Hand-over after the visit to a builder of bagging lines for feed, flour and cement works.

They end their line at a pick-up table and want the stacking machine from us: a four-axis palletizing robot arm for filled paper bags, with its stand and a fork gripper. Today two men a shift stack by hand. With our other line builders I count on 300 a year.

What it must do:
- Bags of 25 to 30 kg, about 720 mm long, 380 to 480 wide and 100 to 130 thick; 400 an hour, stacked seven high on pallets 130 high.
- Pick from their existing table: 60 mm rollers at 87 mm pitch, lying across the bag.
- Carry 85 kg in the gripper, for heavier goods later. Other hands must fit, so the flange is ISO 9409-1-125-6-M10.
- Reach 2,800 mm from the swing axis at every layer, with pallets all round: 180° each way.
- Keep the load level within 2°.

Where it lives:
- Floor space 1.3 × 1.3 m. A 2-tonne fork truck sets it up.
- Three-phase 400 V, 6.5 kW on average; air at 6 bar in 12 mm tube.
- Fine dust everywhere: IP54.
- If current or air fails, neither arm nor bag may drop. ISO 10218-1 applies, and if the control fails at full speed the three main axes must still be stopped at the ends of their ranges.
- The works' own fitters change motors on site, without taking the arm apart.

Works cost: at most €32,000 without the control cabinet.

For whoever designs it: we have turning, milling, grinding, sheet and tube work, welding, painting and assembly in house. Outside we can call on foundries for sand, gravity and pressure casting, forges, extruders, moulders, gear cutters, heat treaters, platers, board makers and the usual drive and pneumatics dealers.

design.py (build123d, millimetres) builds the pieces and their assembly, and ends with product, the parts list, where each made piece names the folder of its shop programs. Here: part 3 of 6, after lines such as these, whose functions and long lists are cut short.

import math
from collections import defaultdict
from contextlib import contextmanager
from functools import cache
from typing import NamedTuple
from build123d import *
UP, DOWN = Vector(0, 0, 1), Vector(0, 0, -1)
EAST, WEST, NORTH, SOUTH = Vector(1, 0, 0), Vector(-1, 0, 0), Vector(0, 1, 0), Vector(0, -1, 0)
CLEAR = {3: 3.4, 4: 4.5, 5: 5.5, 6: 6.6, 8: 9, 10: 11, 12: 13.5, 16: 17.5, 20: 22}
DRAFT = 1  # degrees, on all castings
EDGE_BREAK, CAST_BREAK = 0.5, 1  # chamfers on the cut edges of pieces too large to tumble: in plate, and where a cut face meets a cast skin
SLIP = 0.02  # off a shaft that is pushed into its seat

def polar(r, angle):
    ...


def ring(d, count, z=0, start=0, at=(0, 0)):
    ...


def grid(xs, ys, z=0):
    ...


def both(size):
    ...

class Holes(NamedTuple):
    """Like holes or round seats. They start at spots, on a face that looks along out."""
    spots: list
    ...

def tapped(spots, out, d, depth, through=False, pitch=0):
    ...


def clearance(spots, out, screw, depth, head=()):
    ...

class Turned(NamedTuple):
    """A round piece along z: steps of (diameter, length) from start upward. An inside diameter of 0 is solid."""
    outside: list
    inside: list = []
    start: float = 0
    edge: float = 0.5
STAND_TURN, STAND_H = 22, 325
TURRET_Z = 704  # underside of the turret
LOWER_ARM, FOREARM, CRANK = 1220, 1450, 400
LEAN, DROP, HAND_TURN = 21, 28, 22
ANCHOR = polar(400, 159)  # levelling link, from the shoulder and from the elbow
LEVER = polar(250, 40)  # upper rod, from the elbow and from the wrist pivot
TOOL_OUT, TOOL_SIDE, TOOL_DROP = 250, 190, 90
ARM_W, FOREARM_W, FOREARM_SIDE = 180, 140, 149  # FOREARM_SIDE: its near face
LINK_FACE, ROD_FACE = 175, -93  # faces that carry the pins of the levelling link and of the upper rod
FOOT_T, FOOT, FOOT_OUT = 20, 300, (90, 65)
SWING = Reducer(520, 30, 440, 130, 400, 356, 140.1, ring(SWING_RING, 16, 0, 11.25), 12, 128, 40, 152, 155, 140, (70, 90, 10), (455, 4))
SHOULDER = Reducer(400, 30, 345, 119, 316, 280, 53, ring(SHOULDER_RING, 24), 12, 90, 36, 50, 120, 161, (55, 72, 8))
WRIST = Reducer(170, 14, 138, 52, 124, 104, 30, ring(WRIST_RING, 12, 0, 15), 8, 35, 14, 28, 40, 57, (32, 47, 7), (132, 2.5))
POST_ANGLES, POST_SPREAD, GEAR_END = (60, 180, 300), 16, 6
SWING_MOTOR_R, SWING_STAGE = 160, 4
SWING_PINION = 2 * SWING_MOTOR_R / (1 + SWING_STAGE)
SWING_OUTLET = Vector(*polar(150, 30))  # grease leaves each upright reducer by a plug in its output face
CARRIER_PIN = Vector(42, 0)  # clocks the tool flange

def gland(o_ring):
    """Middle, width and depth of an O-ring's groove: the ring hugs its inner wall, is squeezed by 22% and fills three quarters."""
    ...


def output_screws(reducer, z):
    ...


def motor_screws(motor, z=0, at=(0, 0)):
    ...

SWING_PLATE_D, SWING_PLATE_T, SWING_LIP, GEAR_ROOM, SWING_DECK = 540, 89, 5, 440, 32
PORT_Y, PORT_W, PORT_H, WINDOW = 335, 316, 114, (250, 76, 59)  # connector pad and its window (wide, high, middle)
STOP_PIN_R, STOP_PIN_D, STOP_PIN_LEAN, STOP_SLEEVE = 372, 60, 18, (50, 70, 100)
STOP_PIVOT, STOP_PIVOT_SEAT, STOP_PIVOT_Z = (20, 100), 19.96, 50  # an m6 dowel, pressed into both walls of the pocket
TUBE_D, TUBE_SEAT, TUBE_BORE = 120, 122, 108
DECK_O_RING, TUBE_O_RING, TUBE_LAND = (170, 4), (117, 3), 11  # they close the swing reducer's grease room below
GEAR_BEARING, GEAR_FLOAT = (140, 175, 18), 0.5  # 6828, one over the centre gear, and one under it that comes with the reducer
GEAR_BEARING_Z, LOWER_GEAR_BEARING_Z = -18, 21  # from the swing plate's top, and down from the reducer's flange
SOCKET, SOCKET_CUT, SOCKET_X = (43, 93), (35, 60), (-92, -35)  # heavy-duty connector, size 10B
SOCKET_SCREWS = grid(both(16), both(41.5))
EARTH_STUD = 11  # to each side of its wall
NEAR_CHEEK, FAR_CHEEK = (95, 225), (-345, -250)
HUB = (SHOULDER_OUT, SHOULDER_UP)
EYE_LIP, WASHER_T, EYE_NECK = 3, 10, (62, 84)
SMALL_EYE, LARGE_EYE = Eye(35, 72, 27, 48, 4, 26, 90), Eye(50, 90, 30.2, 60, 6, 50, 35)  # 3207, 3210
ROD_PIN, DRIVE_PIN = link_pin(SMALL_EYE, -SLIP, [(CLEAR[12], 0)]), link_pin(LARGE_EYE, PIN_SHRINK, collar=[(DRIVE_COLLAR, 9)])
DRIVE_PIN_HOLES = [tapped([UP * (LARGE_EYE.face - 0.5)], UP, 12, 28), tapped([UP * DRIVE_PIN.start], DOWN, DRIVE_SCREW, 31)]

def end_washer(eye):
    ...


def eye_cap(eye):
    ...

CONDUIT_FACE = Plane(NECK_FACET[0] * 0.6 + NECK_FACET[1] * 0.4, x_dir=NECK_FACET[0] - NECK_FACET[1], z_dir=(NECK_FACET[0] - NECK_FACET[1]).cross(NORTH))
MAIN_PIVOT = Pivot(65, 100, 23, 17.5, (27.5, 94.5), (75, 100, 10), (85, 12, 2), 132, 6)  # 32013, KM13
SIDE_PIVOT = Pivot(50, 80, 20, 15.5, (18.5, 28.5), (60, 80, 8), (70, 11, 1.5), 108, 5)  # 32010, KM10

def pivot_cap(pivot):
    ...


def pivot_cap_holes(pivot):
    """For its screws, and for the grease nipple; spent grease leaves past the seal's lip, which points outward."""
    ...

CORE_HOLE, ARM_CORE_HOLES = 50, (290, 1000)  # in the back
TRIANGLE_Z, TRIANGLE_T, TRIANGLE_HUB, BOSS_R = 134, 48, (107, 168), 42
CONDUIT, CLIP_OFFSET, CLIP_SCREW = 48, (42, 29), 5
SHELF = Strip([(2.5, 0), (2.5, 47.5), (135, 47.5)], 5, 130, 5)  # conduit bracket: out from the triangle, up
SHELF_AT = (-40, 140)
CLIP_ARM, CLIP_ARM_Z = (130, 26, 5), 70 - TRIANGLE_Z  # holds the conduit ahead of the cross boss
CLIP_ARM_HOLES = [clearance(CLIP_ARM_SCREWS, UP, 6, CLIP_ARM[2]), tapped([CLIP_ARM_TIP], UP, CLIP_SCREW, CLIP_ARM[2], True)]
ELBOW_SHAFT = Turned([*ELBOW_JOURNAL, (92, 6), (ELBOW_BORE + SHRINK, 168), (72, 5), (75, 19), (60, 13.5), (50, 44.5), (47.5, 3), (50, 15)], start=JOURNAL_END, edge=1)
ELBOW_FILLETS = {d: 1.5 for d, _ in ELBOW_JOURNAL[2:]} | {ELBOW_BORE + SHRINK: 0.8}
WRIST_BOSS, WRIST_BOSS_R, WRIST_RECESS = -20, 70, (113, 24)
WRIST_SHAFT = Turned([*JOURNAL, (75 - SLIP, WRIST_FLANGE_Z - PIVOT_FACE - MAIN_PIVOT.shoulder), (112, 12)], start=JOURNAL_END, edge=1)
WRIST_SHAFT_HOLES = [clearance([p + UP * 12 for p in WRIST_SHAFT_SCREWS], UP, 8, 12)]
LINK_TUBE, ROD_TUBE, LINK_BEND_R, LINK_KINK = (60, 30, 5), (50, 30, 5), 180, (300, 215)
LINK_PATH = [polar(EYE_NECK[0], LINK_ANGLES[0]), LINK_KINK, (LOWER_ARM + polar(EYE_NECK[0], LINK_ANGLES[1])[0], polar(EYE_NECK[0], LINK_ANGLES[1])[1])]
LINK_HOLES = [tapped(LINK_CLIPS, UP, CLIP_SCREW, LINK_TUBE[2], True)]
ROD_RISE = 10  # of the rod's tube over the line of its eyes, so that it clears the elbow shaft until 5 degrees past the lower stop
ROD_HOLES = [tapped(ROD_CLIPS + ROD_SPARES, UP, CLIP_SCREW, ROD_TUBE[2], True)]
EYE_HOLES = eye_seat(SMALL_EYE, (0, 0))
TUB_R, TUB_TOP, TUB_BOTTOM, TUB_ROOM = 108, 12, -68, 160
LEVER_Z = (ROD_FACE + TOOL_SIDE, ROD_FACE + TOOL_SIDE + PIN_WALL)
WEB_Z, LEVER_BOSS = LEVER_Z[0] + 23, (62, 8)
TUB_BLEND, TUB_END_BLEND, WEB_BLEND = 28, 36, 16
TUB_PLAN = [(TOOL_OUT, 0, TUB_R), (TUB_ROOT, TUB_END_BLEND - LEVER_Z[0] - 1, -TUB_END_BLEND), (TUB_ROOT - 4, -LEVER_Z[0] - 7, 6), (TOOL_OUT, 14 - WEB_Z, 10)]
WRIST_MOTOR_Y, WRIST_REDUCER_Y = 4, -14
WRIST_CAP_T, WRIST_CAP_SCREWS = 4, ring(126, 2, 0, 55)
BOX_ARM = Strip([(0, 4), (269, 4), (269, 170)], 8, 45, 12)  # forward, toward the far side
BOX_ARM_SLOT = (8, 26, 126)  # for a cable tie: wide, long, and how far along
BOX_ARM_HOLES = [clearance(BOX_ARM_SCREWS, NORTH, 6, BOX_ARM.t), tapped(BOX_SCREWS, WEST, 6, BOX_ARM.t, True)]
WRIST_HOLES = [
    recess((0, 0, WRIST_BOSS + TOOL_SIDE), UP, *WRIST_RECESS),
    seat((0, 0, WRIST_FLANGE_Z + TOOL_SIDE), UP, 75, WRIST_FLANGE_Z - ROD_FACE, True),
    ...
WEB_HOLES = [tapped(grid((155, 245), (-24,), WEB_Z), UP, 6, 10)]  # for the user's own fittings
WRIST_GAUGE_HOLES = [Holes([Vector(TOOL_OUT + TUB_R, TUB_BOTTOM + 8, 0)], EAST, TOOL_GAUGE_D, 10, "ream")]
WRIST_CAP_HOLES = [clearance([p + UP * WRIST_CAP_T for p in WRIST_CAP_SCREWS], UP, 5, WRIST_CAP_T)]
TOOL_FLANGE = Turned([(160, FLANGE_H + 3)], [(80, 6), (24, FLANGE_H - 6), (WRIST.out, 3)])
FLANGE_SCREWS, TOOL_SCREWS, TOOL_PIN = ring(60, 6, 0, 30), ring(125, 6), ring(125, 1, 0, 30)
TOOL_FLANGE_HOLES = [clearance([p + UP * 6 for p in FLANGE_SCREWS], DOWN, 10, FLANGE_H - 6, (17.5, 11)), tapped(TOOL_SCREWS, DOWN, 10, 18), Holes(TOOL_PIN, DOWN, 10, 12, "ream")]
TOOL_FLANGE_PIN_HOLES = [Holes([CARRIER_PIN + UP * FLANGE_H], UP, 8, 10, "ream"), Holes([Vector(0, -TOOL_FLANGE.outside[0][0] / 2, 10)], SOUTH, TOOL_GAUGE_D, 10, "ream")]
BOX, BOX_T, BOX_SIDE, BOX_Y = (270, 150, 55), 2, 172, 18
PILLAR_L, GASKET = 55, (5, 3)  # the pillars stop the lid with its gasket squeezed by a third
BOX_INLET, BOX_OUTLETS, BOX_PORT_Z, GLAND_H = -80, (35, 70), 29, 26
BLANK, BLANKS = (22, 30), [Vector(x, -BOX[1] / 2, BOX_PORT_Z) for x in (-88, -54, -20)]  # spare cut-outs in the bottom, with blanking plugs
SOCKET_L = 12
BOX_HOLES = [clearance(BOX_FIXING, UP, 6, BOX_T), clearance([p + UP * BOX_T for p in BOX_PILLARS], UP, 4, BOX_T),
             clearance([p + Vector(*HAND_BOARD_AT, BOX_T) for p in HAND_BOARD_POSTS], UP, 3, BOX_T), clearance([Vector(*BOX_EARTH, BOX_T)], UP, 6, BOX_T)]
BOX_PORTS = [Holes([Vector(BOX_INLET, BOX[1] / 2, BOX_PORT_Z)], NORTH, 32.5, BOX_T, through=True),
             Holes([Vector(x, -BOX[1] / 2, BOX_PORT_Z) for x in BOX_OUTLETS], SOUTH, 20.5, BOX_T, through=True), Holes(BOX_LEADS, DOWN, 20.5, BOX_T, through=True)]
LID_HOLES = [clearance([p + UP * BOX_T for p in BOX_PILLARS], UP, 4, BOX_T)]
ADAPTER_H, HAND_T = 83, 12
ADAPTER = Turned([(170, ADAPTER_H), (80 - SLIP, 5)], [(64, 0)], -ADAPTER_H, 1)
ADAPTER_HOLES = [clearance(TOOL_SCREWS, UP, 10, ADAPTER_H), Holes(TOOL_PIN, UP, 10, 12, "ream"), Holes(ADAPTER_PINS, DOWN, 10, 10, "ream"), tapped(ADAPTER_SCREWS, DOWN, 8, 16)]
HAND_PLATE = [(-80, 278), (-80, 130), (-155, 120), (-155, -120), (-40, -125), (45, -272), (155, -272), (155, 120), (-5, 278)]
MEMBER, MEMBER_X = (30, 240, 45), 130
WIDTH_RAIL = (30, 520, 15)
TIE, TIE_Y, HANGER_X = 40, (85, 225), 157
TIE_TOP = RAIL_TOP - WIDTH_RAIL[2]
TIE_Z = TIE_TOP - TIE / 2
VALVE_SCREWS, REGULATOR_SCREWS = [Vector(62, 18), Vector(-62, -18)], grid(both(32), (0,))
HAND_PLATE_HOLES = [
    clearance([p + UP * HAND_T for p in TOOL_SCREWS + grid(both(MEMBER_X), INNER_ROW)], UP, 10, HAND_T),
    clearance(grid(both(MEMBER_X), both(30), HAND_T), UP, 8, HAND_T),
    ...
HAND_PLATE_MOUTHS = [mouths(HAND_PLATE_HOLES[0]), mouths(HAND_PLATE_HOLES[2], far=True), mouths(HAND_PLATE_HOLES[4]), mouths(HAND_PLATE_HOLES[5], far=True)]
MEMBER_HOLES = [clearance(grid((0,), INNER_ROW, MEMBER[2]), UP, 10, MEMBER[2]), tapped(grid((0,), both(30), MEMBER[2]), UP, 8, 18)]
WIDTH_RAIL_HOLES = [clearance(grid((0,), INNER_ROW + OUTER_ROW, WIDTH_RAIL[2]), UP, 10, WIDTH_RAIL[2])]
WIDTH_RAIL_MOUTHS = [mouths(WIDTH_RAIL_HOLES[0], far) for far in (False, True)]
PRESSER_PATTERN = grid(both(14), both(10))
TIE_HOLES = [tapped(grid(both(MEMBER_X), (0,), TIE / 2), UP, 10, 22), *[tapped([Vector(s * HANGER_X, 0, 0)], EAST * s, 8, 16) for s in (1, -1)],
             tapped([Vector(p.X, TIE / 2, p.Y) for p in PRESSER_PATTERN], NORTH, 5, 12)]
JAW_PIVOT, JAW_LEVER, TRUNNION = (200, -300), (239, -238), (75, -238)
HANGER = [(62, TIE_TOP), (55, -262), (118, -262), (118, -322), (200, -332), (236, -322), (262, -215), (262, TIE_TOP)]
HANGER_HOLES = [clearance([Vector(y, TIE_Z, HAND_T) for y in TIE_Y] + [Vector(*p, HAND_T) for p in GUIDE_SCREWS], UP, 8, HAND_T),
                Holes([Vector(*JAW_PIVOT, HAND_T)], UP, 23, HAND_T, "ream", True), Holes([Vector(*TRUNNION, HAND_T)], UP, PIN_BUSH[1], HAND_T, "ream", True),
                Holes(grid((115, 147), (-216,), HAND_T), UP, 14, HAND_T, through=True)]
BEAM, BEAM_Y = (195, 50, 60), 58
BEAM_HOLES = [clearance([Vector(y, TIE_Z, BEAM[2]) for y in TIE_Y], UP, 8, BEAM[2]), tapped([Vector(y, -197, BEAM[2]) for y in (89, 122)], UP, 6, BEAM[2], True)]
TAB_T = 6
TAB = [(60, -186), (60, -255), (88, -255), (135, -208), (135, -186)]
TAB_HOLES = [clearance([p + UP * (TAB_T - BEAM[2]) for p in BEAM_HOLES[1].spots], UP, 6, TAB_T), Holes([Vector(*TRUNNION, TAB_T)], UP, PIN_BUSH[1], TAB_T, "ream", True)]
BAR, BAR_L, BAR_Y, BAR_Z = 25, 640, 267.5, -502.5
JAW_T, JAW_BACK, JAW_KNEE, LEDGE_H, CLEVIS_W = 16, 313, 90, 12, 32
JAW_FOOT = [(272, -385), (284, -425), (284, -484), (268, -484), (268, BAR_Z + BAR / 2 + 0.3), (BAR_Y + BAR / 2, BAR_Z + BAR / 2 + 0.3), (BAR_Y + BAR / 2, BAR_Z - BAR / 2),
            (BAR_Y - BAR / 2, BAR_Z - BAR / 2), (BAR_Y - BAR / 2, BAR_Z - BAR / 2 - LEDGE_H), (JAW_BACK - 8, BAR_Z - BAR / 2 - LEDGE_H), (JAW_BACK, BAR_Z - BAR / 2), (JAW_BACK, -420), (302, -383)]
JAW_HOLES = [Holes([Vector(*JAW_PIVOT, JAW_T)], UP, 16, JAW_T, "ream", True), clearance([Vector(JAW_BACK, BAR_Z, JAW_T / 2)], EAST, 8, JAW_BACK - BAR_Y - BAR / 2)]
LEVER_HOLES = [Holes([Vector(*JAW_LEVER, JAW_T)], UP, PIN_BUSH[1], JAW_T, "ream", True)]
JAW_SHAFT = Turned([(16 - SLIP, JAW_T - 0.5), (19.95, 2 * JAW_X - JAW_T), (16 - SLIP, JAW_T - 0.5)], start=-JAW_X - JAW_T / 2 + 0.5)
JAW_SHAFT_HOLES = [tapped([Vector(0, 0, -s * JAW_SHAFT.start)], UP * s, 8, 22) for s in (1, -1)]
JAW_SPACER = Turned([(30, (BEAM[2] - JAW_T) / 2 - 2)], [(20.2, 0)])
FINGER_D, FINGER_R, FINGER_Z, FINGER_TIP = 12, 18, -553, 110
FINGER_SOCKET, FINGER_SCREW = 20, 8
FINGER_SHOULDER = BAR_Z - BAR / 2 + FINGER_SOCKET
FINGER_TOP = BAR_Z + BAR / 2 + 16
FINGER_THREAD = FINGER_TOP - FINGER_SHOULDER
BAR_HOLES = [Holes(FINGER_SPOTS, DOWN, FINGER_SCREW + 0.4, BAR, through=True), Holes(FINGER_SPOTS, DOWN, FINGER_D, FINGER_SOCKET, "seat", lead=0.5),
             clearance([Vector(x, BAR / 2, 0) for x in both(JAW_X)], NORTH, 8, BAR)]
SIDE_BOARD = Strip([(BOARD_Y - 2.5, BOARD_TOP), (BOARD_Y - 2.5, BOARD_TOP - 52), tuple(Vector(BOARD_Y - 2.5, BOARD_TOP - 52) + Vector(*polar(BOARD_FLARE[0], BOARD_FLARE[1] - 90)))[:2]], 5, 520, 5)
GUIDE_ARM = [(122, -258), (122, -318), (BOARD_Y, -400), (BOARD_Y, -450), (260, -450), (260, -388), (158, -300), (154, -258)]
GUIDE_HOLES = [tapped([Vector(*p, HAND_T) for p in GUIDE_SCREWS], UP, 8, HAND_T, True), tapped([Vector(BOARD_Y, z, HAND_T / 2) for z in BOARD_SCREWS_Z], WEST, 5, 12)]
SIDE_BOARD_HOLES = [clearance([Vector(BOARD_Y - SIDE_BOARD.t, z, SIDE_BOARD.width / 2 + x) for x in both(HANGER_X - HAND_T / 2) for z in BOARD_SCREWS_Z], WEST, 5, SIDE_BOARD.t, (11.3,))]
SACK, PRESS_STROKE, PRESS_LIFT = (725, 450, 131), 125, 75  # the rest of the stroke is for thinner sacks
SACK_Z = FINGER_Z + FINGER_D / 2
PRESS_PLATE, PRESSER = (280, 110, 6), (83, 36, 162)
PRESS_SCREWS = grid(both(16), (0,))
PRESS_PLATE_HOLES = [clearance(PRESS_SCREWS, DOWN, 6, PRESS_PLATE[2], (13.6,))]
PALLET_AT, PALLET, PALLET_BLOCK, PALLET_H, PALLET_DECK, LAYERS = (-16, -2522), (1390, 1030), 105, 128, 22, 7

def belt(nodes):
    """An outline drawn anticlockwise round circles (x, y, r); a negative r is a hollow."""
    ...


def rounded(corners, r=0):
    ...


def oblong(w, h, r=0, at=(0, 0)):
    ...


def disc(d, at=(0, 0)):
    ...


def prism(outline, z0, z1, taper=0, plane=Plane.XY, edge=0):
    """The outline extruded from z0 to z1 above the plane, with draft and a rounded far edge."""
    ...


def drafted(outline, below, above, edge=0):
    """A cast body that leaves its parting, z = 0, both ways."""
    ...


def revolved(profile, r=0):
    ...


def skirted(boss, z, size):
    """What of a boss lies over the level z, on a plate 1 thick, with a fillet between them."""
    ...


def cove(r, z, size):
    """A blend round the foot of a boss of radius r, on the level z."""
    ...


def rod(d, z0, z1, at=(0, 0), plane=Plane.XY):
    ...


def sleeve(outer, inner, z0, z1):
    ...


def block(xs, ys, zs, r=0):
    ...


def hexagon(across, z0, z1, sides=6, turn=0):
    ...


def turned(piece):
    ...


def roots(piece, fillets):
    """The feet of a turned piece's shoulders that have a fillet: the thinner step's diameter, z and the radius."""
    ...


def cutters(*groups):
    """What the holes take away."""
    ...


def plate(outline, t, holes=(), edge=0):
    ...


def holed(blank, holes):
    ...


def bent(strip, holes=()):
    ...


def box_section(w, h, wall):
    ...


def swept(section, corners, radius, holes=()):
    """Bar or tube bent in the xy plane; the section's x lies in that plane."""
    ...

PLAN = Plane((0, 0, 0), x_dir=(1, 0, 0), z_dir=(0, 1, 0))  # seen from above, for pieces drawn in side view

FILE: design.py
def make_clip_arm():
    return plate(oblong(*CLIP_ARM[:2], 6), CLIP_ARM[2], CLIP_ARM_HOLES)


def make_elbow_shaft():
    with BuildPart() as shaft:
        add(turned(ELBOW_SHAFT))
        for d, z, radius in roots(ELBOW_SHAFT, ELBOW_FILLETS):
            fillet(shaft.edges().filter_by(GeomType.CIRCLE).sort_by_distance((0, d / 2, z))[0], radius)
    return shaft.part


def make_wrist_shaft():
    return holed(turned(WRIST_SHAFT), WRIST_SHAFT_HOLES)


def eye_cap_holes(eye):
    return [clearance([p + UP * 4 for p in eye.screws], UP, 5, 4)]


WASHER_HOLES = [Holes([Vector(0, 0, WASHER_T)], UP, CLEAR[12], WASHER_T, through=True, head=(27,))]


def make_forearm_cap():
    return holed(turned(pivot_cap(MAIN_PIVOT)), pivot_cap_holes(MAIN_PIVOT))


def make_triangle_cap():
    return holed(turned(pivot_cap(SIDE_PIVOT)), pivot_cap_holes(SIDE_PIVOT))


def make_rod_pin():
    return turned(ROD_PIN)


def make_drive_pin():
    return holed(turned(DRIVE_PIN), DRIVE_PIN_HOLES)


def make_rod_washer():
    return holed(turned(end_washer(SMALL_EYE)), WASHER_HOLES)


def make_drive_washer():
    return holed(turned(end_washer(LARGE_EYE)), WASHER_HOLES)


def make_rod_cap():
    return holed(turned(eye_cap(SMALL_EYE)), eye_cap_holes(SMALL_EYE))


def make_drive_cap():
    return holed(turned(eye_cap(LARGE_EYE)), eye_cap_holes(LARGE_EYE))


def rod_eye_outline():
    return belt([(0, 0, SMALL_EYE.r), *[(EYE_NECK[0] - 2, y, 2) for y in both(EYE_NECK[1] / 2 - 2)]])


def make_rod_eye():
    return holed(prism(rod_eye_outline(), SMALL_EYE.gap, SMALL_EYE.face), EYE_HOLES)


def make_levelling_tube():
    return swept(box_section(*LINK_TUBE), LINK_PATH, LINK_BEND_R, LINK_HOLES)


def make_upper_rod_tube():
    return holed(prism(box_section(*ROD_TUBE), EYE_NECK[0], FOREARM - EYE_NECK[0], plane=Plane.YZ), ROD_HOLES)


# ================================================================ wrist
def wrist_lever_outline():
    return belt([(0, 0, WRIST_BOSS_R - 4), (*LEVER, BOSS_R + 3)])


def wrist_web_outline():
    """Web and lever as one, rounded in the notch between them."""
    with BuildSketch() as outline:
        add(rounded([(0, TUB_BOTTOM + 3), (270, TUB_BOTTOM + 3), (270, TUB_TOP - 3), (110, 70), (20, 70)], 6))
        add(wrist_lever_outline())
        fillet(outline.vertices().sort_by_distance((140, 56, 0))[0], WEB_BLEND)
    return outline.sketch


def wrist_tub():
    lean, middle = math.tan(math.radians(DRAFT)), (200, (TUB_TOP + TUB_BOTTOM) / 2)
    side, corner = oblong(400, TUB_TOP - TUB_BOTTOM, 0, middle), (TUB_TOP - LEVER_Z[0] * lean, LEVER_Z[0])
    with BuildSketch() as blend:
        add(rounded([(0, 0), (TUB_TOP, 0), corner, (2 * TUB_BLEND, LEVER_Z[0]), (2 * TUB_BLEND, LEVER_Z[0] + 1), (0, LEVER_Z[0] + 1)]))
        fillet(blend.vertices().sort_by_distance((*corner, 0))[0], TUB_BLEND)
    with BuildPart() as tub:
        add(drafted(side, -TUB_R - 5, WEB_Z))
        add(prism(blend.sketch, 0, 400, plane=Plane.YZ) & prism(wrist_web_outline(), 0, LEVER_Z[0]))
        add(prism(belt(TUB_PLAN), -100, 100, plane=PLAN), mode=Mode.INTERSECT)
    return tub.part


@cache
def wrist_body():
    """Tub for the reducer, with a web back to the pivot's boss and the lever for the upper rod."""
    boss = prism(disc(2 * WRIST_BOSS_R + 2), LEVER_Z[0], WRIST_BOSS + TOOL_SIDE, DRAFT)
    with BuildPart() as web:
        add(block((-100, 300), (-100, 250), (LEVER_Z[0], WEB_Z)))
        add([skirted(prism(wrist_lever_outline(), *LEVER_Z, DRAFT), WEB_Z, WEB_BLEND), skirted(boss, WEB_Z, WEB_BLEND)])
        add(prism(wrist_web_outline(), LEVER_Z[0], WEB_Z + WEB_BLEND + 1, DRAFT), mode=Mode.INTERSECT)
    with BuildPart() as body:
        add(wrist_tub())
        add(web.part)
        add(prism(wrist_lever_outline(), *LEVER_Z, DRAFT, edge=6))
        add(prism(disc(LEVER_BOSS[0], LEVER), LEVER_Z[1], LEVER_Z[1] + LEVER_BOSS[1], 10 * DRAFT, edge=5))
        add(boss)
        add(cove(WRIST_BOSS_R - 1, LEVER_Z[1], 22) & prism(belt([(0, 0, WRIST_BOSS_R - 12), (*LEVER, BOSS_R - 5)]), LEVER_Z[1], WRIST_BOSS + TOOL_SIDE, DRAFT))
    return body.part


def wrist_cores():
    pocket = prism(belt([(138, -28, 7), (106, -96, 7), (174, -96, 7)]), TUB_BOTTOM - 20, TUB_TOP - 16, plane=PLAN)
    return [rod(TUB_ROOM, TUB_BOTTOM - 40, WRIST_REDUCER_Y - 3, (TOOL_OUT, 0), PLAN), pocket, prism(disc(70), LEVER_Z[0] - 10, WRIST_BOSS + TOOL_SIDE + 30, DRAFT)]


def make_wrist_housing():
    return holed(wrist_body() - wrist_cores(), WRIST_HOLES + WEB_HOLES + WRIST_GAUGE_HOLES)


def make_wrist_cap():
    return plate(disc(2 * WRIST_BOSS_R - 1), WRIST_CAP_T, WRIST_CAP_HOLES)


def make_tool_flange():
    return holed(turned(TOOL_FLANGE), TOOL_FLANGE_HOLES + TOOL_FLANGE_PIN_HOLES)


def box_arm_slot():
    wide, long, x = BOX_ARM_SLOT
    with BuildSketch() as slot:
        with Locations((x, BOX_ARM.width / 2)):
            SlotOverall(long, wide, 90)
    return slot.sketch


def make_box_bracket():
    with BuildPart() as bracket:
        add(bent(BOX_ARM, BOX_ARM_HOLES))
        add(prism(box_arm_slot(), 0, -BOX_ARM.t, plane=Plane.XZ), mode=Mode.SUBTRACT)
    return bracket.part


def make_wrist_box():
    # A tray with four bent walls. Its corner seams are welded shut before painting, and drawn open
    (w, h, depth), t = BOX, BOX_T
    with BuildPart() as box:
        extrude(oblong(w - 4 * t, h - 4 * t), t)
        for turn, reach, length in ((0, w / 2, h), (90, h / 2, w), (180, w / 2, h), (270, h / 2, w)):
            with BuildSketch(Plane.XZ.rotated((0, 0, turn))):
                with BuildLine() as wall:
                    FilletPolyline((reach - 3 * t, t / 2), (reach - t / 2, t / 2), (reach - t / 2, depth), radius=1.5 * t)
                trace(wall.line, t)
            extrude(amount=length / 2 - 2 * t, both=True)
        add(cutters(*BOX_HOLES, *BOX_PORTS), mode=Mode.SUBTRACT)
        add([prism(oblong(*BLANK, 1), 0, -t, plane=Plane(spot, x_dir=EAST, z_dir=SOUTH)) for spot in BLANKS], mode=Mode.SUBTRACT)
    return box.part


def make_lid_gasket():
    width, t = GASKET
    return plate(oblong(*BOX[:2], 3) - oblong(BOX[0] - 2 * width, BOX[1] - 2 * width), t)


def make_box_lid():
    return plate(oblong(*BOX[:2], 3), BOX_T, LID_HOLES)


# ================================================================ gripper
def make_hand_adapter():
    return holed(turned(ADAPTER), ADAPTER_HOLES)


def hand_plate_outline():
    return rounded(HAND_PLATE, 12) - [disc(64), oblong(80, 80, 15, (85, -175))]


def make_hand_plate():
    return plate(hand_plate_outline(), HAND_T, HAND_PLATE_HOLES + HAND_PLATE_MOUTHS, EDGE_BREAK)


def make_cross_member():
    return plate(oblong(*MEMBER[:2]), MEMBER[2], MEMBER_HOLES)


def make_width_rail():
    return plate(oblong(*WIDTH_RAIL[:2]), WIDTH_RAIL[2], WIDTH_RAIL_HOLES + WIDTH_RAIL_MOUTHS, EDGE_BREAK)

def make_tie_bar():
    return holed(block(both(HANGER_X), both(TIE / 2), both(TIE / 2)), TIE_HOLES)


def make_hanger():
    return plate(rounded(HANGER, 6), HAND_T, HANGER_HOLES)


def make_carrier_beam():
    return plate(oblong(*BEAM[:2], 0, (BEAM_Y + BEAM[0] / 2, TIE_TOP - BEAM[1] / 2)), BEAM[2], BEAM_HOLES)


def make_trunnion_tab():
    return plate(rounded(TAB, 6), TAB_T, TAB_HOLES)


def jaw_outline(lever):
    with BuildSketch() as outline:
        add(disc(50, JAW_PIVOT))
        add(rounded([(JAW_PIVOT[0] - 14, JAW_PIVOT[1] - 12), *JAW_FOOT, (JAW_PIVOT[0] + 14, JAW_PIVOT[1] + 14)]))
        fillet([outline.vertices().sort_by_distance((*corner, 0))[0] for corner in JAW_FOOT[:2] + JAW_FOOT[-2:]], JAW_KNEE)
        if lever:
            add(belt([(*JAW_PIVOT, 20), (*JAW_LEVER, 13)]))
    return outline.sketch


def make_jaw_arm():
    return plate(jaw_outline(False), JAW_T, JAW_HOLES)


def make_jaw_drive_arm():
    return plate(jaw_outline(True), JAW_T, JAW_HOLES + LEVER_HOLES, EDGE_BREAK)


def make_jaw_shaft():
    return holed(turned(JAW_SHAFT), JAW_SHAFT_HOLES)


def make_jaw_spacer():
    return turned(JAW_SPACER)


def make_finger_bar():
    with BuildPart() as bar:
        Box(BAR_L, BAR, BAR)
        chamfer(bar.edges(), EDGE_BREAK)
    return holed(bar.part, BAR_HOLES)


FINGER_PATH = [(BAR_Y, FINGER_TOP), (BAR_Y, FINGER_Z), (FINGER_TIP, FINGER_Z)]


@cache
def make_finger():
    with BuildPart() as finger:
        add(swept(disc(FINGER_D), FINGER_PATH, FINGER_R))
        add(Plane((BAR_Y, FINGER_SHOULDER, 0), z_dir=NORTH).location * sleeve(FINGER_D + 1, FINGER_SCREW, 0, FINGER_THREAD), mode=Mode.SUBTRACT)
        chamfer([finger.edges().sort_by(Axis.X)[0], finger.edges().sort_by(Axis.Y)[-1]], 1)
    return finger.part


def make_guide_arm():
    return plate(rounded(GUIDE_ARM, 3), HAND_T, GUIDE_HOLES)


def make_side_board():
    with BuildPart() as board:
        add(bent(SIDE_BOARD))
        cut = [face for face in board.faces().filter_by(GeomType.PLANE) if any(math.isclose(edge.length, SIDE_BOARD.t) for edge in face.edges())]
        chamfer([edge for face in cut for edge in face.edges() if not math.isclose(edge.length, SIDE_BOARD.t)], EDGE_BREAK)
        add(cutters(*SIDE_BOARD_HOLES), mode=Mode.SUBTRACT)
    return board.part


def make_press_plate():
    return plate(oblong(*PRESS_PLATE[:2], 20), PRESS_PLATE[2], PRESS_PLATE_HOLES)


# ================================================================ bought parts
KEY = {3: 2.5, 4: 3, 5: 4, 6: 5, 8: 6, 10: 8, 12: 10, 16: 14, 20: 17}
CAP_HEAD = {3: 5.5, 4: 7, 5: 8.5, 6: 10, 8: 13, 10: 16, 12: 18, 16: 24, 20: 30}
LOW_HEAD = {3: (5.7, 1.65), 4: (7.6, 2.2), 5: (9.5, 2.75), 6: (10.5, 3.3), 8: (14, 4.4)}


@cache
def make_screw(standard, d, length):
    if standard == "ISO4762":
        top, head = d, [(CAP_HEAD[d] / 2, 0), (CAP_HEAD[d] / 2, 0.9 * d), (CAP_HEAD[d] / 2 - 0.1 * d, d), (0, d)]
    elif standard == "ISO7380":
        across, top = LOW_HEAD[d]
        head = [(across / 2, 0), (across / 2, 0.15 * top), (0.42 * across, 0.55 * top), (0.25 * across, top), (0, top)]
    else:
        top, head = 0, [(1.12 * d, 0), (0, 0)]
    neck = -0.62 * d if standard == "ISO10642" else 0
    with BuildPart() as screw:
        add(revolved([(0, -length), (0.45 * d, -length), (d / 2, 0.05 * d - length), (d / 2, neck), *head]))
        add(hexagon(KEY[d] * (1 if standard == "ISO4762" else 0.75), top - 0.4 * d, top), mode=Mode.SUBTRACT)
    return screw.part


@cache
def make_nut(d, across, height):
    return hexagon(across, 0, height) - rod(d, 0, height)


def make_insert_nut(d, across, height, overall):
    return make_nut(d, across, height) + revolved([(d / 2, height), (across / 2 - 0.5, height), (0.4 * across, overall), (d / 2, overall)])


def make_ring(bore, outer, width, edge=0):
    """Washer, spacer or one ring of a bearing."""
    return turned(Turned([(outer, width)], [(bore, 0)], 0, edge)) if edge else sleeve(outer, bore, 0, width)


def make_dowel(d, length):
    return turned(Turned([(d, length)], edge=1))


def make_pull_dowel(d, length):
    return make_dowel(d, length) - rod(d / 2, 0, 18)


def make_diamond_pin(d, shank, head):
    """Round p6 shank; the head bears on two narrow lands toward x, so that it only clocks and can't fight the other seat."""
    x, y = polar((d - SLIP) / 2, 8)
    with BuildPart() as pin:
        add(make_dowel(d + 0.03, shank))
        with BuildSketch(Plane.XY.offset(shank)):
            Polygon((x, y), (0, 0.4 * d), (-x, y), (-x, -y), (0, -0.4 * d), (x, -y), align=None)
        extrude(amount=head)
        chamfer(pin.faces().sort_by(Axis.Z)[-1].edges(), 0.5)
    return pin.part


def make_lock_nut(d, nut):
    across, height, _ = nut
    with BuildPart() as part:
        add(revolved([(d / 2, 0), (across / 2 - 4, 0), (across / 2, 3), (across / 2, height), (d / 2, height)]))
        with PolarLocations(across / 2, 4):
            Box(6, 7, 3 * height, mode=Mode.SUBTRACT)
    return part.part


def make_lip_seal(d, outer, width):
    r, h = d / 2, (outer - d) / 2
    section = [(0.93, 0), (1, 0.1), (1, 0.9), (0.93, 1), (0.74, 1), (0.72, 0.28), (0.34, 0.28), (0.34, 0.9), (0.22, 0.95), (0, 0.72), (0.2, 0.28), (0.22, 0)]
    return revolved([(r + a * h, b * width) for a, b in section])


def make_o_ring(bore, cord):
    with BuildPart() as part:
        Torus((bore + cord) / 2, cord / 2)
    return part.part


def groove(o_ring, z=0, way=1):
    middle, width, depth = gland(o_ring)
    return sleeve(middle + width, middle - width, z, z + way * depth)


def race(pivot, z):
    """Radius of a taper roller bearing's outer raceway."""
    return pivot.od / 2 - 1.5 - (pivot.cup - z) * 0.27


def make_taper_cup(pivot):
    r = pivot.od / 2
    return revolved([(race(pivot, 0), 0), (r - 1, 0), (r, 1), (r, pivot.cup - 0.4), (r - 0.4, pivot.cup), (race(pivot, pivot.cup) - 1.2, pivot.cup), (race(pivot, pivot.cup - 4.4), pivot.cup - 4.4)])


def make_taper_cone(pivot):
    r, top, rib = pivot.bore / 2, pivot.cup - 4.4, pivot.od / 2 - 7
    return revolved([(r, 0.5), (r + 0.5, 0), (r + 4, 0), (r + 4, 1), (race(pivot, 1) - 0.04, 1), (race(pivot, top) - 0.04, top), (rib, top + 2), (rib, pivot.width), (r + 1.5, pivot.width), (r, pivot.width - 1.5)])


def make_bearing_ring(bore, outer, width, inner):
    """One ring of a sealed bearing; the inner one carries the rows of balls, which run in the outer one's track."""
    middle, track = (bore + outer) / 4, (outer - bore) / 8
    gap = 0.03 * inner
    face = [(middle - gap, 0), (middle - gap, 0.15 * width + gap), (middle + track - gap, 0.25 * width + gap), (middle + track - gap, 0.75 * width - gap), (middle - gap, 0.85 * width - gap), (middle - gap, width)]
    r, c = (bore / 2, 1) if inner else (outer / 2, -1)
    return revolved([*face, (r + c, width), (r, width - 1), (r, 1), (r + c, 0)])


# Cycloidal reducer: its teeth, lobes and pins are not drawn
def stages(reducer):
    """Levels along the axis: spur wheels, carrier's face, the discs from and to, the case's end."""
    k = reducer.length / 119
    return [round(k * z) for z in (4, 18, 20, 38, 74, 92, 100)] if reducer.length > 60 else [2, 9, 10, 17, 34, 41, 45]


def post_outline(reducer, play=0):
    width = reducer.post_r / 4 + 2 * play
    with BuildSketch() as posts:
        for a in POST_ANGLES:
            with BuildLine(mode=Mode.PRIVATE):
                arc = CenterArc((0, 0), reducer.post_r, a - POST_SPREAD, 2 * POST_SPREAD)
            SlotArc(arc, width)
    return posts.sketch


def cranks(reducer):
    return [(p.X, p.Y) for p in ring(2 * reducer.crank_r, 3)]


def make_reducer_case(reducer):
    _, _, _, first, last, _, end = stages(reducer)
    r, pins = reducer.bore / 2, (reducer.bore - reducer.out) / 8
    with BuildPart() as case:
        add(revolved([(r, 0), (reducer.flange / 2 - 1, 0), (reducer.flange / 2, 1), (reducer.flange / 2, reducer.flange_t - 1), (reducer.flange / 2 - 1, reducer.flange_t), (reducer.body / 2, reducer.flange_t),
                      (reducer.body / 2, end), (r, end), (r, last), (r - pins, last), (r - pins, first), (r, first)]))
        add(cutters(clearance(reducer.screws, DOWN, reducer.screw, reducer.flange_t)), mode=Mode.SUBTRACT)
        if reducer.o_ring:
            add(groove(reducer.o_ring), mode=Mode.SUBTRACT)
    return case.part


def output_holes(reducer):
    if reducer is SHOULDER:
        return clearance(output_screws(reducer, stages(reducer)[2]), DOWN, 16, reducer.length - stages(reducer)[2])
    if reducer is SWING:
        return tapped(output_screws(reducer, reducer.length), UP, 16, 30)
    return tapped([p + UP * reducer.length for p in FLANGE_SCREWS], UP, 10, 14.5)


def grease_outlet(reducer):
    spot, d = (SWING_OUTLET, 10) if reducer is SWING else (Vector(), 6)
    return tapped([spot + UP * reducer.length], UP, d, reducer.length - stages(reducer)[4], True)


def make_reducer_carrier(reducer):
    _, _, face, first, last, _, _ = stages(reducer)
    with BuildPart() as carrier:
        add(sleeve(reducer.out, reducer.hollow, face, first))
        add(prism(post_outline(reducer), first, last))
        add(turned(Turned([(reducer.out, reducer.length - last)], [(reducer.hollow if reducer is SWING else 0, 0)], last, 1)))
        add([rod(reducer.crank_d, face, first, at) for at in cranks(reducer)], mode=Mode.SUBTRACT)
        add(cutters(output_holes(reducer)), mode=Mode.SUBTRACT)
        if reducer is SWING:
            _, od, width = GEAR_BEARING
            add([groove(DECK_O_RING, reducer.length, -1), rod(od, face, LOWER_GEAR_BEARING_Z + width), rod(od - 11, face, first)], mode=Mode.SUBTRACT)
        if reducer is WRIST:
            add(cutters(Holes([CARRIER_PIN + UP * reducer.length], UP, 8, 11, "ream")), mode=Mode.SUBTRACT)
        if reducer is not SHOULDER:
            add(cutters(grease_outlet(reducer)), mode=Mode.SUBTRACT)
    return carrier.part


def make_cycloid_disc(reducer):
    _, _, _, first, last, _, _ = stages(reducer)
    play = reducer.bore / 120
    outline = disc(reducer.bore - (reducer.bore - reducer.out) / 4 - play) - [post_outline(reducer, play), disc(reducer.hollow + 2), *[disc(reducer.crank_d * 1.4, at) for at in cranks(reducer)]]
    return prism(outline, 0, (last - first) / 2 - 1)


def make_crankshaft(reducer):
    low, high, _, first, last, _, _ = stages(reducer)
    return turned(Turned([(2 * reducer.crank_r - reducer.sun - 0.6, high - low), (reducer.crank_d, first - high), (reducer.crank_d * 1.4, last - first)], start=low, edge=0.3))


def make_main_bearing(reducer):
    _, _, face, first, _, _, _ = stages(reducer)
    return make_ring(reducer.out + 0.06, reducer.bore, first - face, 1)


def make_output_seal(reducer):
    _, _, _, _, _, low, end = stages(reducer)
    return make_lip_seal(reducer.out, reducer.bore, end - low)


def key_size(motor):
    return round(motor.shaft / 3.5), motor.shaft / 2 + motor.shaft // 11


def make_input_gear(motor, reducer, pinion=0):
    """Keyed on the motor's shaft and screwed to its end; z as on the motor. It passes its seal, so the motor lifts out with it."""
    land, _, seal_t = reducer.seal
    length = motor.shaft_l + GEAR_END - 5 - (seal_t + 5)
    teeth = [(50, length - 36), (pinion, 25), (50, 11)] if pinion else [(reducer.sun, length)]
    width, top = key_size(motor)
    with BuildPart() as part:
        add(turned(Turned([(land, seal_t + 5), *teeth], [(motor.shaft, motor.shaft_l - 5), (0, GEAR_END)], 5, 0.8)))
        add(block((0, top + 0.3), both(width / 2), (5, motor.shaft_l - 1)), mode=Mode.SUBTRACT)
        add(cutters(clearance([UP * (motor.shaft_l + GEAR_END)], UP, motor.end_screw, GEAR_END, (2.25 * motor.end_screw,))), mode=Mode.SUBTRACT)
    return part.part


def make_centre_gear():
    """It stands on a bearing in the carrier, and floats in the one in the swing plate."""
    low, high, _, _, _, _, _ = stages(SWING)
    (bore, _, width), top, wheel = GEAR_BEARING, SWING_LIP - SWING_PLATE_T - GEAR_BEARING_Z, -34
    steps = [(bore, width + GEAR_FLOAT), (SWING.sun - 2, wheel - top - width - GEAR_FLOAT), (2 * SWING_MOTOR_R - SWING_PINION - 0.6, 22), (SWING.sun - 4, 12 + low), (SWING.sun, high - low),
             (SWING.sun - 4, LOWER_GEAR_BEARING_Z - high), (bore, width)]
    return turned(Turned(steps, [(TUBE_D + 4, 0)], top))


# Servo motor
def motor_levels(motor):
    """z of the front shield's back, the rear shield's two faces and the end wall."""
    return [-round(motor.length * f) for f in (0.09, 0.71, 0.78, 0.97)]


def motor_sockets(motor):
    """Thread, z and the mouth's distance from the axis, for the power and the encoder socket."""
    return [(motor.plugs[0], -0.8 * motor.length, 0.62 * motor.side), (motor.plugs[1], -motor.length - motor.cover_l / 2, 0.44 * motor.side)]


def make_motor_housing(motor):
    s, (front, rear, back, end) = motor.side, motor_levels(motor)
    cover = -motor.length - motor.cover_l
    with BuildPart() as housing:
        add(prism(oblong(s, s, s / 9), 0, -motor.flange_t))
        add(turned(Turned([(motor.spigot, 4 + s / 60)], start=-4)))
        add(hexagon(0.94 * s, -motor.flange_t, rear, 8, 22.5))
        for turn in range(0, 360, 90):
            for k in (-1, 0, 1):
                add(Rot(0, 0, turn) * block((0.45 * s, 0.495 * s), (s * (0.14 * k - 0.03), s * (0.14 * k + 0.03)), (-motor.flange_t, rear)))
        add(hexagon(s, rear, -motor.length, 8, 22.5))
        add(prism(oblong(0.66 * s, 0.66 * s, 0.2 * s), -motor.length, cover, 3, edge=s / 30))
        for d, z, mouth in motor_sockets(motor):
            add(block(both(0.75 * d), (0.28 * -s, 0.2 * d - mouth), (z - min(0.75 * d, 0.45 * motor.cover_l + 9 * (d > 30)), z + 0.75 * d)))
            add(rod(d, 0.28 * s, mouth + 0.3 * d, (0, z), Plane.XZ))
        if s > 150:
            with Locations(Location((0, -0.5 * s - 17, 0.55 * rear), (0, 90, 0))):
                Torus(16, 4)  # lifting eye
            for p in grid(both(0.2 * s), both(0.47 * s)):
                add([rod(20, rear - 2, 2 - motor.length, (p.X, p.Y)), rod(12, 2 - motor.length, -motor.length - 8, (p.X, p.Y))])  # lugs and heads of the tie bolts
            add(block(both(0.22 * s), both(0.16 * s), (cover, cover - 1), 3))  # rating plate
            add([rod(7, cover, cover - 2.5, (p.X, p.Y)) for p in grid(both(0.14 * s), both(0.23 * s))])  # the encoder cover's screws
        add([rod(0.86 * s, front, rear), rod(0.8 * s, back, end), rod(0.55 * s, -motor.length, cover + 4)], mode=Mode.SUBTRACT)
        add([rod(2.2 * motor.shaft, z, z + rear - back) for z in (front, back)], mode=Mode.SUBTRACT)
        add(rod(motor.shaft + 6, 10, -motor.length), mode=Mode.SUBTRACT)
        add(cutters(clearance(motor_screws(motor), UP, motor.screw, motor.flange_t)), mode=Mode.SUBTRACT)
    return housing.part


def make_stator(motor):
    front, rear, _, _ = motor_levels(motor)
    head = round(0.07 * motor.length)  # the windings' heads
    return turned(Turned([(0.78 * motor.side, head - 2), (0.86 * motor.side, front - rear - 2 * head), (0.78 * motor.side, head - 2)],
                         [(motor.rotor + 8, head - 2), (motor.rotor + 1.5, front - rear - 2 * head), (motor.rotor + 8, head - 2)], rear + 2))


def shaft_end_hole(motor):
    return tapped([UP * motor.shaft_l], UP, motor.end_screw, 18)


def make_rotor(motor):
    front, rear, back, _ = motor_levels(motor)
    head, (width, top) = round(0.07 * motor.length), key_size(motor)
    tail = -motor.length - motor.cover_l + 10
    with BuildPart() as rotor:
        add(turned(Turned([(motor.shaft / 3, -motor.length - tail + 2), (motor.shaft, motor.length + rear - 1.95), (motor.shaft + 8, head - 0.05), (motor.rotor, front - rear - 2 * head),
                           (motor.shaft + 8, head - 0.05), (motor.shaft, motor.shaft_l - front + 0.05)], start=tail)))
        add(block((0, top), both(width / 2), (12, motor.shaft_l - 4)))
        add(cutters(shaft_end_hole(motor)), mode=Mode.SUBTRACT)
    return rotor.part


def make_motor_bearing(motor):
    _, rear, back, _ = motor_levels(motor)
    return make_ring(motor.shaft + 0.06, 2.2 * motor.shaft, rear - back, 0.5)


def make_brake(motor):
    """Magnet body, armature and friction disc between them and the end plate."""
    _, _, back, end = motor_levels(motor)
    h = back - end - 3
    return turned(Turned([(0.76 * motor.side, 0.14 * h), (0.6 * motor.side, 0.14 * h), (0.76 * motor.side, 0.72 * h)], [(motor.shaft + 1, 0)], end + 3))


def make_encoder(motor):
    h = motor.cover_l - 12
    return turned(Turned([(0.45 * motor.side, h)], [(motor.shaft / 3 + 0.5, 0)], -motor.length - h))


def make_plug(d):
    """Keyed circular plug with a coupling nut; z runs out from the socket's mouth."""
    return turned(Turned([(d + 8, 0.9 * d), (d + 2, 1.1 * d), (0.75 * d, 0.7 * d)], [(d, 0.3 * d), (0, 2.4 * d)], -0.3 * d))


def make_plug_boot(d):
    """It is stretched by 6 per cent over the plug's coupling nut, and ends over the lead's sleeve."""
    nut, end = d / 2 + 4, 2.4 * d
    grip = nut / 1.06
    return revolved([(grip, 0.25 * d), (nut + 10, 0.25 * d), (nut + 12, 0.6 * d), (nut + 12, 1.6 * d), (19, end), (16, end), (nut + 9, 1.55 * d), (nut + 9, 0.6 * d), (grip, 0.6 * d)])


def make_socket():
    with BuildPart() as socket:
        extrude(oblong(*SOCKET, 3), 4)
        add(prism(oblong(SOCKET_CUT[0] + 2, SOCKET_CUT[1], 4), 4, 28))
        add(prism(oblong(SOCKET_CUT[0] - 2, SOCKET_CUT[1] - 4, 3), 0, -22))
        add(prism(oblong(SOCKET_CUT[0] - 4, SOCKET_CUT[1] - 6, 2), 16, 28), mode=Mode.SUBTRACT)
        add(cutters(clearance(SOCKET_SCREWS, DOWN, 4, 4)), mode=Mode.SUBTRACT)
    return socket.part


def make_air_inlet():
    return hexagon(24, 0, 8) + rod(20, -16, 24) - rod(12.2, -16, 24)


def make_earth_stud():
    return rod(6, -EARTH_STUD, EARTH_STUD) + hexagon(10, 0, 4)


def make_standoff(d, across, height, stud):
    return hexagon(across, 0, height) + rod(d, -stud, 0) - rod(d, height - 8, height)


def make_anchor():
    # Stud, washer and nut; the 125 mm that lie in the concrete are left off
    return rod(16, -FOOT_T, 34) + rod(30, 0, 3) + hexagon(24, 3, 17)


def make_eye_bolt():
    with BuildPart() as bolt:
        add(revolved([(0, -22), (8, -22), (8, 0), (17.5, 0), (17.5, 6), (11, 12), (0, 12)]))
        with Locations(Location((0, 0, 31), (90, 0, 0))):
            Torus(24.5, 7)
    return bolt.part


def make_buffer(d, height, stud):
    return revolved([(0, -1.4 * stud), (stud / 2, -1.4 * stud), (stud / 2, 0), (d / 2, 0), (d / 2 - 1, height - 2), (d / 2 - 3, height), (0, height)])


GREASE_NIPPLE_D = 6  # thread, major diameter
GREASE_NIPPLE_DEEP = 5.5  # length of the thread
GREASE_NIPPLE_AF = 7  # hexagon, across flats
GREASE_NIPPLE_BODY = 3  # height of the hexagon
GREASE_NIPPLE_ANGLE = 0  # the head's lean from the thread's axis
GREASE_NIPPLE_Z = 3  # height at which the head's axis leaves the thread's
GREASE_NIPPLE_OUT = 0  # along the head's axis to its foot
GREASE_NIPPLE_HEAD = 6.5  # diameter of the head's bead, which the coupler grips


def make_grease_nipple_nipple():
    lean = math.radians(GREASE_NIPPLE_ANGLE)
    along = (math.sin(lean), 0, math.cos(lean))
    with BuildPart() as nipple:
        Cylinder(GREASE_NIPPLE_D / 2, GREASE_NIPPLE_DEEP, align=(Align.CENTER, Align.CENTER, Align.MAX))
        chamfer(nipple.edges().group_by(Axis.Z)[0], 0.6)
        with BuildSketch():
            RegularPolygon(GREASE_NIPPLE_AF / 2, 6, major_radius=False, rotation=30)  # a flat faces +x
        extrude(amount=GREASE_NIPPLE_BODY)
        with BuildSketch(Plane(origin=(0, 0, GREASE_NIPPLE_Z), x_dir=(along[2], 0, -along[0]), z_dir=(0, -1, 0))):  # half the head
            f = GREASE_NIPPLE_OUT
            Polygon((0, 0), (3, 0), (3, f), (2.45, f + 1.4), (2.45, f + 2.8), (GREASE_NIPPLE_HEAD / 2, f + 3.8), (GREASE_NIPPLE_HEAD / 2, f + 4.9), (1.6, f + 7.5), (0, f + 7.5), align=None)
        revolve(axis=Axis((0, 0, GREASE_NIPPLE_Z), along))
        with Locations(Plane(origin=(0, 0, GREASE_NIPPLE_Z), x_dir=(along[2], 0, -along[0]), z_dir=along).offset(GREASE_NIPPLE_OUT + 7.5)):
            Cylinder(1, 1, mode=Mode.SUBTRACT)
            with Locations((0, 0, -0.9)):
                Sphere(0.9)  # the ball that closes it
        with Locations((0, 0, -GREASE_NIPPLE_DEEP)):
            Cylinder(1.25, GREASE_NIPPLE_DEEP + GREASE_NIPPLE_Z, align=(Align.CENTER, Align.CENTER, Align.MIN), mode=Mode.SUBTRACT)
    return nipple.part


def make_hole_plug(bore=0):
    r = CORE_HOLE / 2
    return revolved([(bore / 2, 2), (r + 4, 2), (r + 4, 0), (r - 0.2, 0), (r - 0.2, -11.2), (r + 0.7, -11.2), (r - 0.8, -16), (r - 1.6, -16), (r - 1.6, 0), (bore / 2, 0)])


def make_tube_grommet():
    return turned(Turned([(TUBE_BORE + 0.6, 15), (TUBE_D - 2, 4)], [(TUBE_BORE - 8, 0)], -15, 1.5))


def make_gland():
    with BuildPart() as gland:
        add(turned(Turned([(20, BOX_T + 8), (21, GLAND_H)], start=-BOX_T - 8, edge=1)))
        add([hexagon(24, 0, 5), hexagon(24, 10, GLAND_H - 5)])
        add(rod(12.4, -BOX_T - 8, GLAND_H), mode=Mode.SUBTRACT)
    return gland.part


def make_box_socket(d):
    """Panel socket with crimp contacts, which click in after their lead is drawn through the conduit."""
    return turned(Turned([(20, BOX_T + 8), (d, SOCKET_L)], start=-BOX_T - 8)) + hexagon(24, 0, 5)


def make_angled_plug(d):
    """z runs out from the socket's mouth, and the lead leaves along x."""
    with BuildPart() as plug:
        add(turned(Turned([(d + 8, 0.7 * d), (d + 2, 1.2 * d)], [(d, 0.3 * d), (0, 1.6 * d)], -0.3 * d)))
        add(rod(d - 2, 0, 2 * d, (0, d), Plane.YZ))
    return plug.part


def make_blanking_plug():
    w, h = BLANK
    with BuildPart() as plug:
        extrude(oblong(w + 4, h + 5, 2), 2)
        extrude(oblong(w - 0.2, h - 0.2, 1), -BOX_T - 0.1)
        add(prism(oblong(w + 1, h - 6, 1), -BOX_T - 0.1, -7, 10))
        add(prism(oblong(w - 3.4, h - 3, 0.5), 0, -7), mode=Mode.SUBTRACT)
    return plug.part


def make_lamp_base():
    return turned(Turned([(20, 18), (66, 36)], [(8, 30), (0, 24)], -18, 1))


def make_lamp_lens():
    return turned(Turned([(70, 10), (66, 4), (70, 10), (66, 4), (70, 10), (62, 6)], [(56, 40), (0, 4)], 36, 1.5))


def make_conduit_clip():
    y, z = CLIP_OFFSET
    with BuildPart() as clip:
        add(prism(disc(2 * z, (y, z)), -11, 11, plane=Plane.YZ))
        add(block(both(11), (-10, y), (0, 5)))
        add(block(both(11), (y, y + z + 13), (z - 4, z + 4), 3))  # ears, and the screw that shuts them
        add(rod(8.5, z - 8, z + 9, (0, y + z + 6)))
        add(prism(disc(CONDUIT + 1, (y, z)), -11, 11, plane=Plane.YZ), mode=Mode.SUBTRACT)
        add(rod(CLEAR[CLIP_SCREW], 0, 5), mode=Mode.SUBTRACT)
    return clip.part


def make_p_clip(clip):
    _, y, z = clip.middle
    with BuildPart() as part:
        add(rod(2 * z, -clip.band / 2, clip.band / 2, (y, z), Plane.YZ))
        add(block(both(clip.band / 2), (-7, y), (0, 2)))
        add([rod(clip.d, -clip.band / 2, clip.band / 2, (y, z), Plane.YZ), rod(CLEAR[clip.screw], 0, 2)], mode=Mode.SUBTRACT)
    return part.part


ELBOW_MOUTH = (45, 31)  # back from the conduit elbow's thread, and above the box


def make_conduit_elbow():
    back, up = ELBOW_MOUTH
    with BuildPart() as elbow:
        add(turned(Turned([(32, 12), (46, up)], start=-12)))
        with Locations((0, 0, up)):
            Sphere(29)
        add(rod(58, 0, back, (0, up), Plane.YZ))
        add([rod(26, -12, up), rod(CONDUIT + 1, -5, back, (0, up), Plane.YZ)], mode=Mode.SUBTRACT)
    return elbow.part


FITTING_L = 42


def make_conduit_fitting():
    return turned(Turned([(32, 12), (46, 8), (58, FITTING_L - 8)], [(26, 24), (CONDUIT + 1, FITTING_L - 12)], -12, 1))


def make_flanged_bush():
    return turned(Turned([(23, HAND_T - 0.5), (30, 1.5)], [(20.04, 0)], 0.5 - HAND_T, 0.2))


# Jaw cylinder: z along the rod from the trunnions, which lie along x. Its bore follows from the rated load
CYLINDER_REAR, CYLINDER_NOSE, CLEVIS_CLIP = -170, 28, 1  # its rear cap passes the other jaw's hub at the narrowest setting
ROD_REACH = JAW_LEVER[0] - TRUNNION[0]
CYLINDER_PORTS = [Vector(0, -43, z) for z in (12, CYLINDER_REAR + 20)]


def make_jaw_cylinder():
    with BuildPart() as cylinder:
        add(turned(Turned([(56, 36), (52, -CYLINDER_REAR - 56), (56, 20 + CYLINDER_NOSE), (40, 14)], [(0, 30), (50, -CYLINDER_REAR - 50), (20.06, 34 + CYLINDER_NOSE)], CYLINDER_REAR)))
        for s in (1, -1):
            add(rod(18, s * 14, s * (BEAM[2] / 2 - 0.3), plane=Plane.YZ))
            add(rod(9.95, s * 14, s * (BEAM[2] / 2 + TAB_T), plane=Plane.YZ))
        add([rod(54, z - 3, z + 3) for z in (-55, -105)])  # bands of the reed switches
        for p in CYLINDER_PORTS:
            add(rod(14, 26, -p.Y, (0, p.Z), Plane.XZ))  # flow control
    return cylinder.part


def make_jaw_cylinder_rod():
    with BuildPart() as piston:
        add(rod(49.9, -36, -20.5))
        add(rod(20, -21, ROD_REACH - 38))
        add(block(both(CLEVIS_W / 2), both(11), (ROD_REACH - 40, ROD_REACH + 12), 2))
        add(block(both(JAW_T / 2 + 0.5), both(12), (ROD_REACH - 27, ROD_REACH + 13)), mode=Mode.SUBTRACT)
        add(rod(10, *both(CLEVIS_W), (0, ROD_REACH), Plane.YZ), mode=Mode.SUBTRACT)
    return piston.part


def make_clevis_pin():
    return turned(Turned([(9.95, 2), (8, CLEVIS_CLIP + 0.05), (9.95, CLEVIS_W + 0.1), (15, 3)], start=-CLEVIS_W - 2.15 - CLEVIS_CLIP))


def make_clevis_clip():
    return sleeve(16, 8, 0, CLEVIS_CLIP) - block((0, 9), both(3.3), (0, CLEVIS_CLIP))


# Guided presser cylinder: z up from its top, y out from the face that is screwed on
PRESSER_TOP = TIE_TOP - 3
PRESSER_FOOT = SACK_Z + SACK[2] + PRESS_PLATE[2] - PRESSER_TOP
PRESSER_SCREWS = [Vector(p.X, PRESSER[1], TIE_Z - PRESSER_TOP + p.Y) for p in PRESSER_PATTERN]
PRESSER_PORTS = [Vector(0, PRESSER[1] + 14, z) for z in (-62, -108)]
PRESSER_RODS = [(x, PRESSER[1] / 2) for x in both(27)]


def make_presser_cylinder():
    w, t, h = PRESSER
    with BuildPart() as body:
        add(block(both(w / 2), (0, t), (-h, 0), 3))
        add([rod(12.06, -h, 0, at) for at in PRESSER_RODS], mode=Mode.SUBTRACT)
        add([rod(20, 12 - h, 12 - h + PRESS_STROKE + 11, (0, t / 2)), rod(10.06, -h, 12 - h, (0, t / 2))], mode=Mode.SUBTRACT)
        add([block((x - 2, x + 2), (t - 3, t), (-h, -30)) for x in both(20)], mode=Mode.SUBTRACT)  # slots for the reed switches
        add([rod(14, -t, -p.Y, (0, p.Z), Plane.XZ) for p in PRESSER_PORTS])
        add(cutters(clearance(PRESSER_SCREWS, NORTH, 5, t)), mode=Mode.SUBTRACT)
    return body.part


PRESSER_HOLES = tapped([p + Vector(0, PRESSER[1] / 2, PRESSER_FOOT) for p in PRESS_SCREWS], DOWN, 6, 10, True)


def make_presser_rods():
    w, t, h = PRESSER
    piston = 12.5 - h + PRESS_STROKE - PRESS_LIFT
    with BuildPart() as rods:
        add(block(both(w / 2), (2, t - 2), (PRESSER_FOOT, PRESSER_FOOT + 10), 3))
        add([rod(12, PRESSER_FOOT + 10, -PRESS_LIFT - 2, at) for at in PRESSER_RODS])
        add(rod(10, PRESSER_FOOT + 10, piston, (0, t / 2)))
        add(rod(19.9, piston, piston + 10, (0, t / 2)))
        add(cutters(PRESSER_HOLES), mode=Mode.SUBTRACT)
    return rods.part


VALVE_X = (-36, -12, 12, 36)
VALVE_PORTS = [Vector(x, -44, z) for x in VALVE_X for z in (30, 45)]
VALVE_SUPPLY = Vector(82, 0, 11)


def make_valve_block():
    with BuildPart() as valves:
        add(block(both(70), both(28), (0, 22), 3))
        for x in VALVE_X:
            add(block((x - 10, x + 10), both(30), (22, 52), 2))
        add([rod(13, 28, -p.Y, (p.X, p.Z), Plane.XZ) for p in VALVE_PORTS] + [rod(17, 70, VALVE_SUPPLY.X, (0, VALVE_SUPPLY.Z), Plane.YZ)])  # push-in fittings
        add(cutters(clearance(VALVE_SCREWS, DOWN, 5, 22)), mode=Mode.SUBTRACT)
    return valves.part


def make_valve_coil():
    return block(both(10), (30, 62), (24, 58), 3)


def make_regulator():
    """Its foot lies on the plate; the body hangs beside the edge, knob down."""
    with BuildPart() as regulator:
        add(block(both(40), (-24, 12), (0, 5), 4))
        add(block(both(24), (-66, -22), (-14, 32), 5))
        add([rod(36, -46, -14, (0, -44)), rod(16, -38, 38, (-44, 10), Plane.YZ), rod(14, 66, 82, (0, 12), Plane.XZ)])
        add(Pos(0, -44, 32) * turned(Turned([(26, 2), (32, 5)], edge=1)))  # cap over the valve
        add(Plane.XZ.offset(82).location * Pos(0, 12) * turned(Turned([(44, 26)], edge=2)))  # gauge
        add(cutters(clearance(REGULATOR_SCREWS, DOWN, 5, 5)), mode=Mode.SUBTRACT)
    return regulator.part


@cache
def make_sack():
    """A filled paper sack with a block bottom and a sewn mouth."""
    length, w, h = SACK
    rows = [(0, w - 60, h - 60, 24), (4, w - 32, h - 32, 28), (14, w - 12, h - 12, 32), (34, w, h, 38), (length - 130, w, h, 44), (length - 80, w, h - 14, 46), (length - 40, w, h - 48, 34),
            (length - 12, w, 30, 12), (length, w, 8, 3)]
    with BuildPart() as sack:
        for x, wide, high, r in rows:
            with BuildSketch(Plane.YZ.offset(x - length / 2)):
                with Locations((0, h / 2)):
                    RectangleRounded(wide, high, r)
        loft(ruled=True)
    return sack.part


def make_pallet():
    (length, w), b = PALLET, PALLET_BLOCK
    xs, ys = [(x, x + b) for x in (0, (length - b) / 2, length - b)], [(y, y + b) for y in (0, (w - b) / 2, w - b)]
    with BuildPart() as pallet:
        add([block(x, y, (0, PALLET_H - PALLET_DECK)) for x in xs for y in ys])
        add([block(x, (0, w), (PALLET_H - PALLET_DECK, PALLET_H - 10)) for x in xs])
        add([block((0, length), (y, y + b), (PALLET_H - PALLET_DECK, PALLET_H)) for y in (k * (w - b) / 8 for k in range(9))])
    return pallet.part


# ================================================================ where the pieces go
def facing(spot, out, x=None):
    return Plane(spot, x_dir=x, z_dir=out).location


def xyz(vector):
    return [round(v, 4) + 0.0 for v in vector]


FLIP, BACK = Rot(180, 0, 0), Rot(0, 180, 0)
HALVES = (Location(), Rot(0, 0, 180))
STAND_AT = Rot(0, 0, STAND_TURN)
BASE_AT = STAND_AT * Pos(0, 0, STAND_H)
PORT_AT = BASE_AT * facing((0, PORT_Y, WINDOW[2]), NORTH, WEST)
STOP_PIN_AT = BASE_AT * Pos(0, -STOP_PIN_R, STOP_PIVOT_Z) * Rot(0, STOP_PIN_LEAN, 0)
SWING_AT = facing((0, 0, TURRET_Z), UP, SOUTH)
SWING_MOTOR_AT = SWING_AT * Pos(-SWING_MOTOR_R, 0, 0) * FLIP * Rot(0, 0, 90)
TURRET_AT = facing((0, 0, TURRET_Z), WEST, SOUTH)
CONDUIT_AT = TURRET_AT * CONDUIT_FACE.location
SHOULDER_AT = TURRET_AT * Pos(*HUB)
NEAR_MOTOR_AT, FAR_MOTOR_AT = SHOULDER_AT * Pos(0, 0, NEAR_CHEEK[1]) * BACK, SHOULDER_AT * Pos(0, 0, FAR_CHEEK[0])
ARM_TILT, FOREARM_TILT = Rot(0, 0, 90 - LEAN), Rot(0, 0, -DROP)
ARM_AT = SHOULDER_AT * ARM_TILT
CRANK_AT = SHOULDER_AT * Rot(0, 0, 180 - DROP)
ELBOW_AT = SHOULDER_AT * Pos(*polar(LOWER_ARM, 90 - LEAN))
FOREARM_AT = ELBOW_AT * FOREARM_TILT
TRIANGLE_AT = ELBOW_AT * Pos(0, 0, TRIANGLE_Z)
SHELF_FRAME = TRIANGLE_AT * facing((SHELF_AT[0] + SHELF.width, SHELF_AT[1], TRIANGLE_T / 2), WEST, UP)
DRIVE_LINK_AT = SHOULDER_AT * Pos(*polar(CRANK, 180 - DROP), -FOREARM_SIDE) * ARM_TILT
LINK_AT = SHOULDER_AT * Pos(*ANCHOR, LINK_FACE) * ARM_TILT
ROD_AT = ELBOW_AT * Pos(*LEVER, ROD_FACE) * FOREARM_TILT * FLIP
TUBE_Z = (SMALL_EYE.gap + SMALL_EYE.face) / 2
ROD_TUBE_AT = FLIP * Pos(0, ROD_RISE)
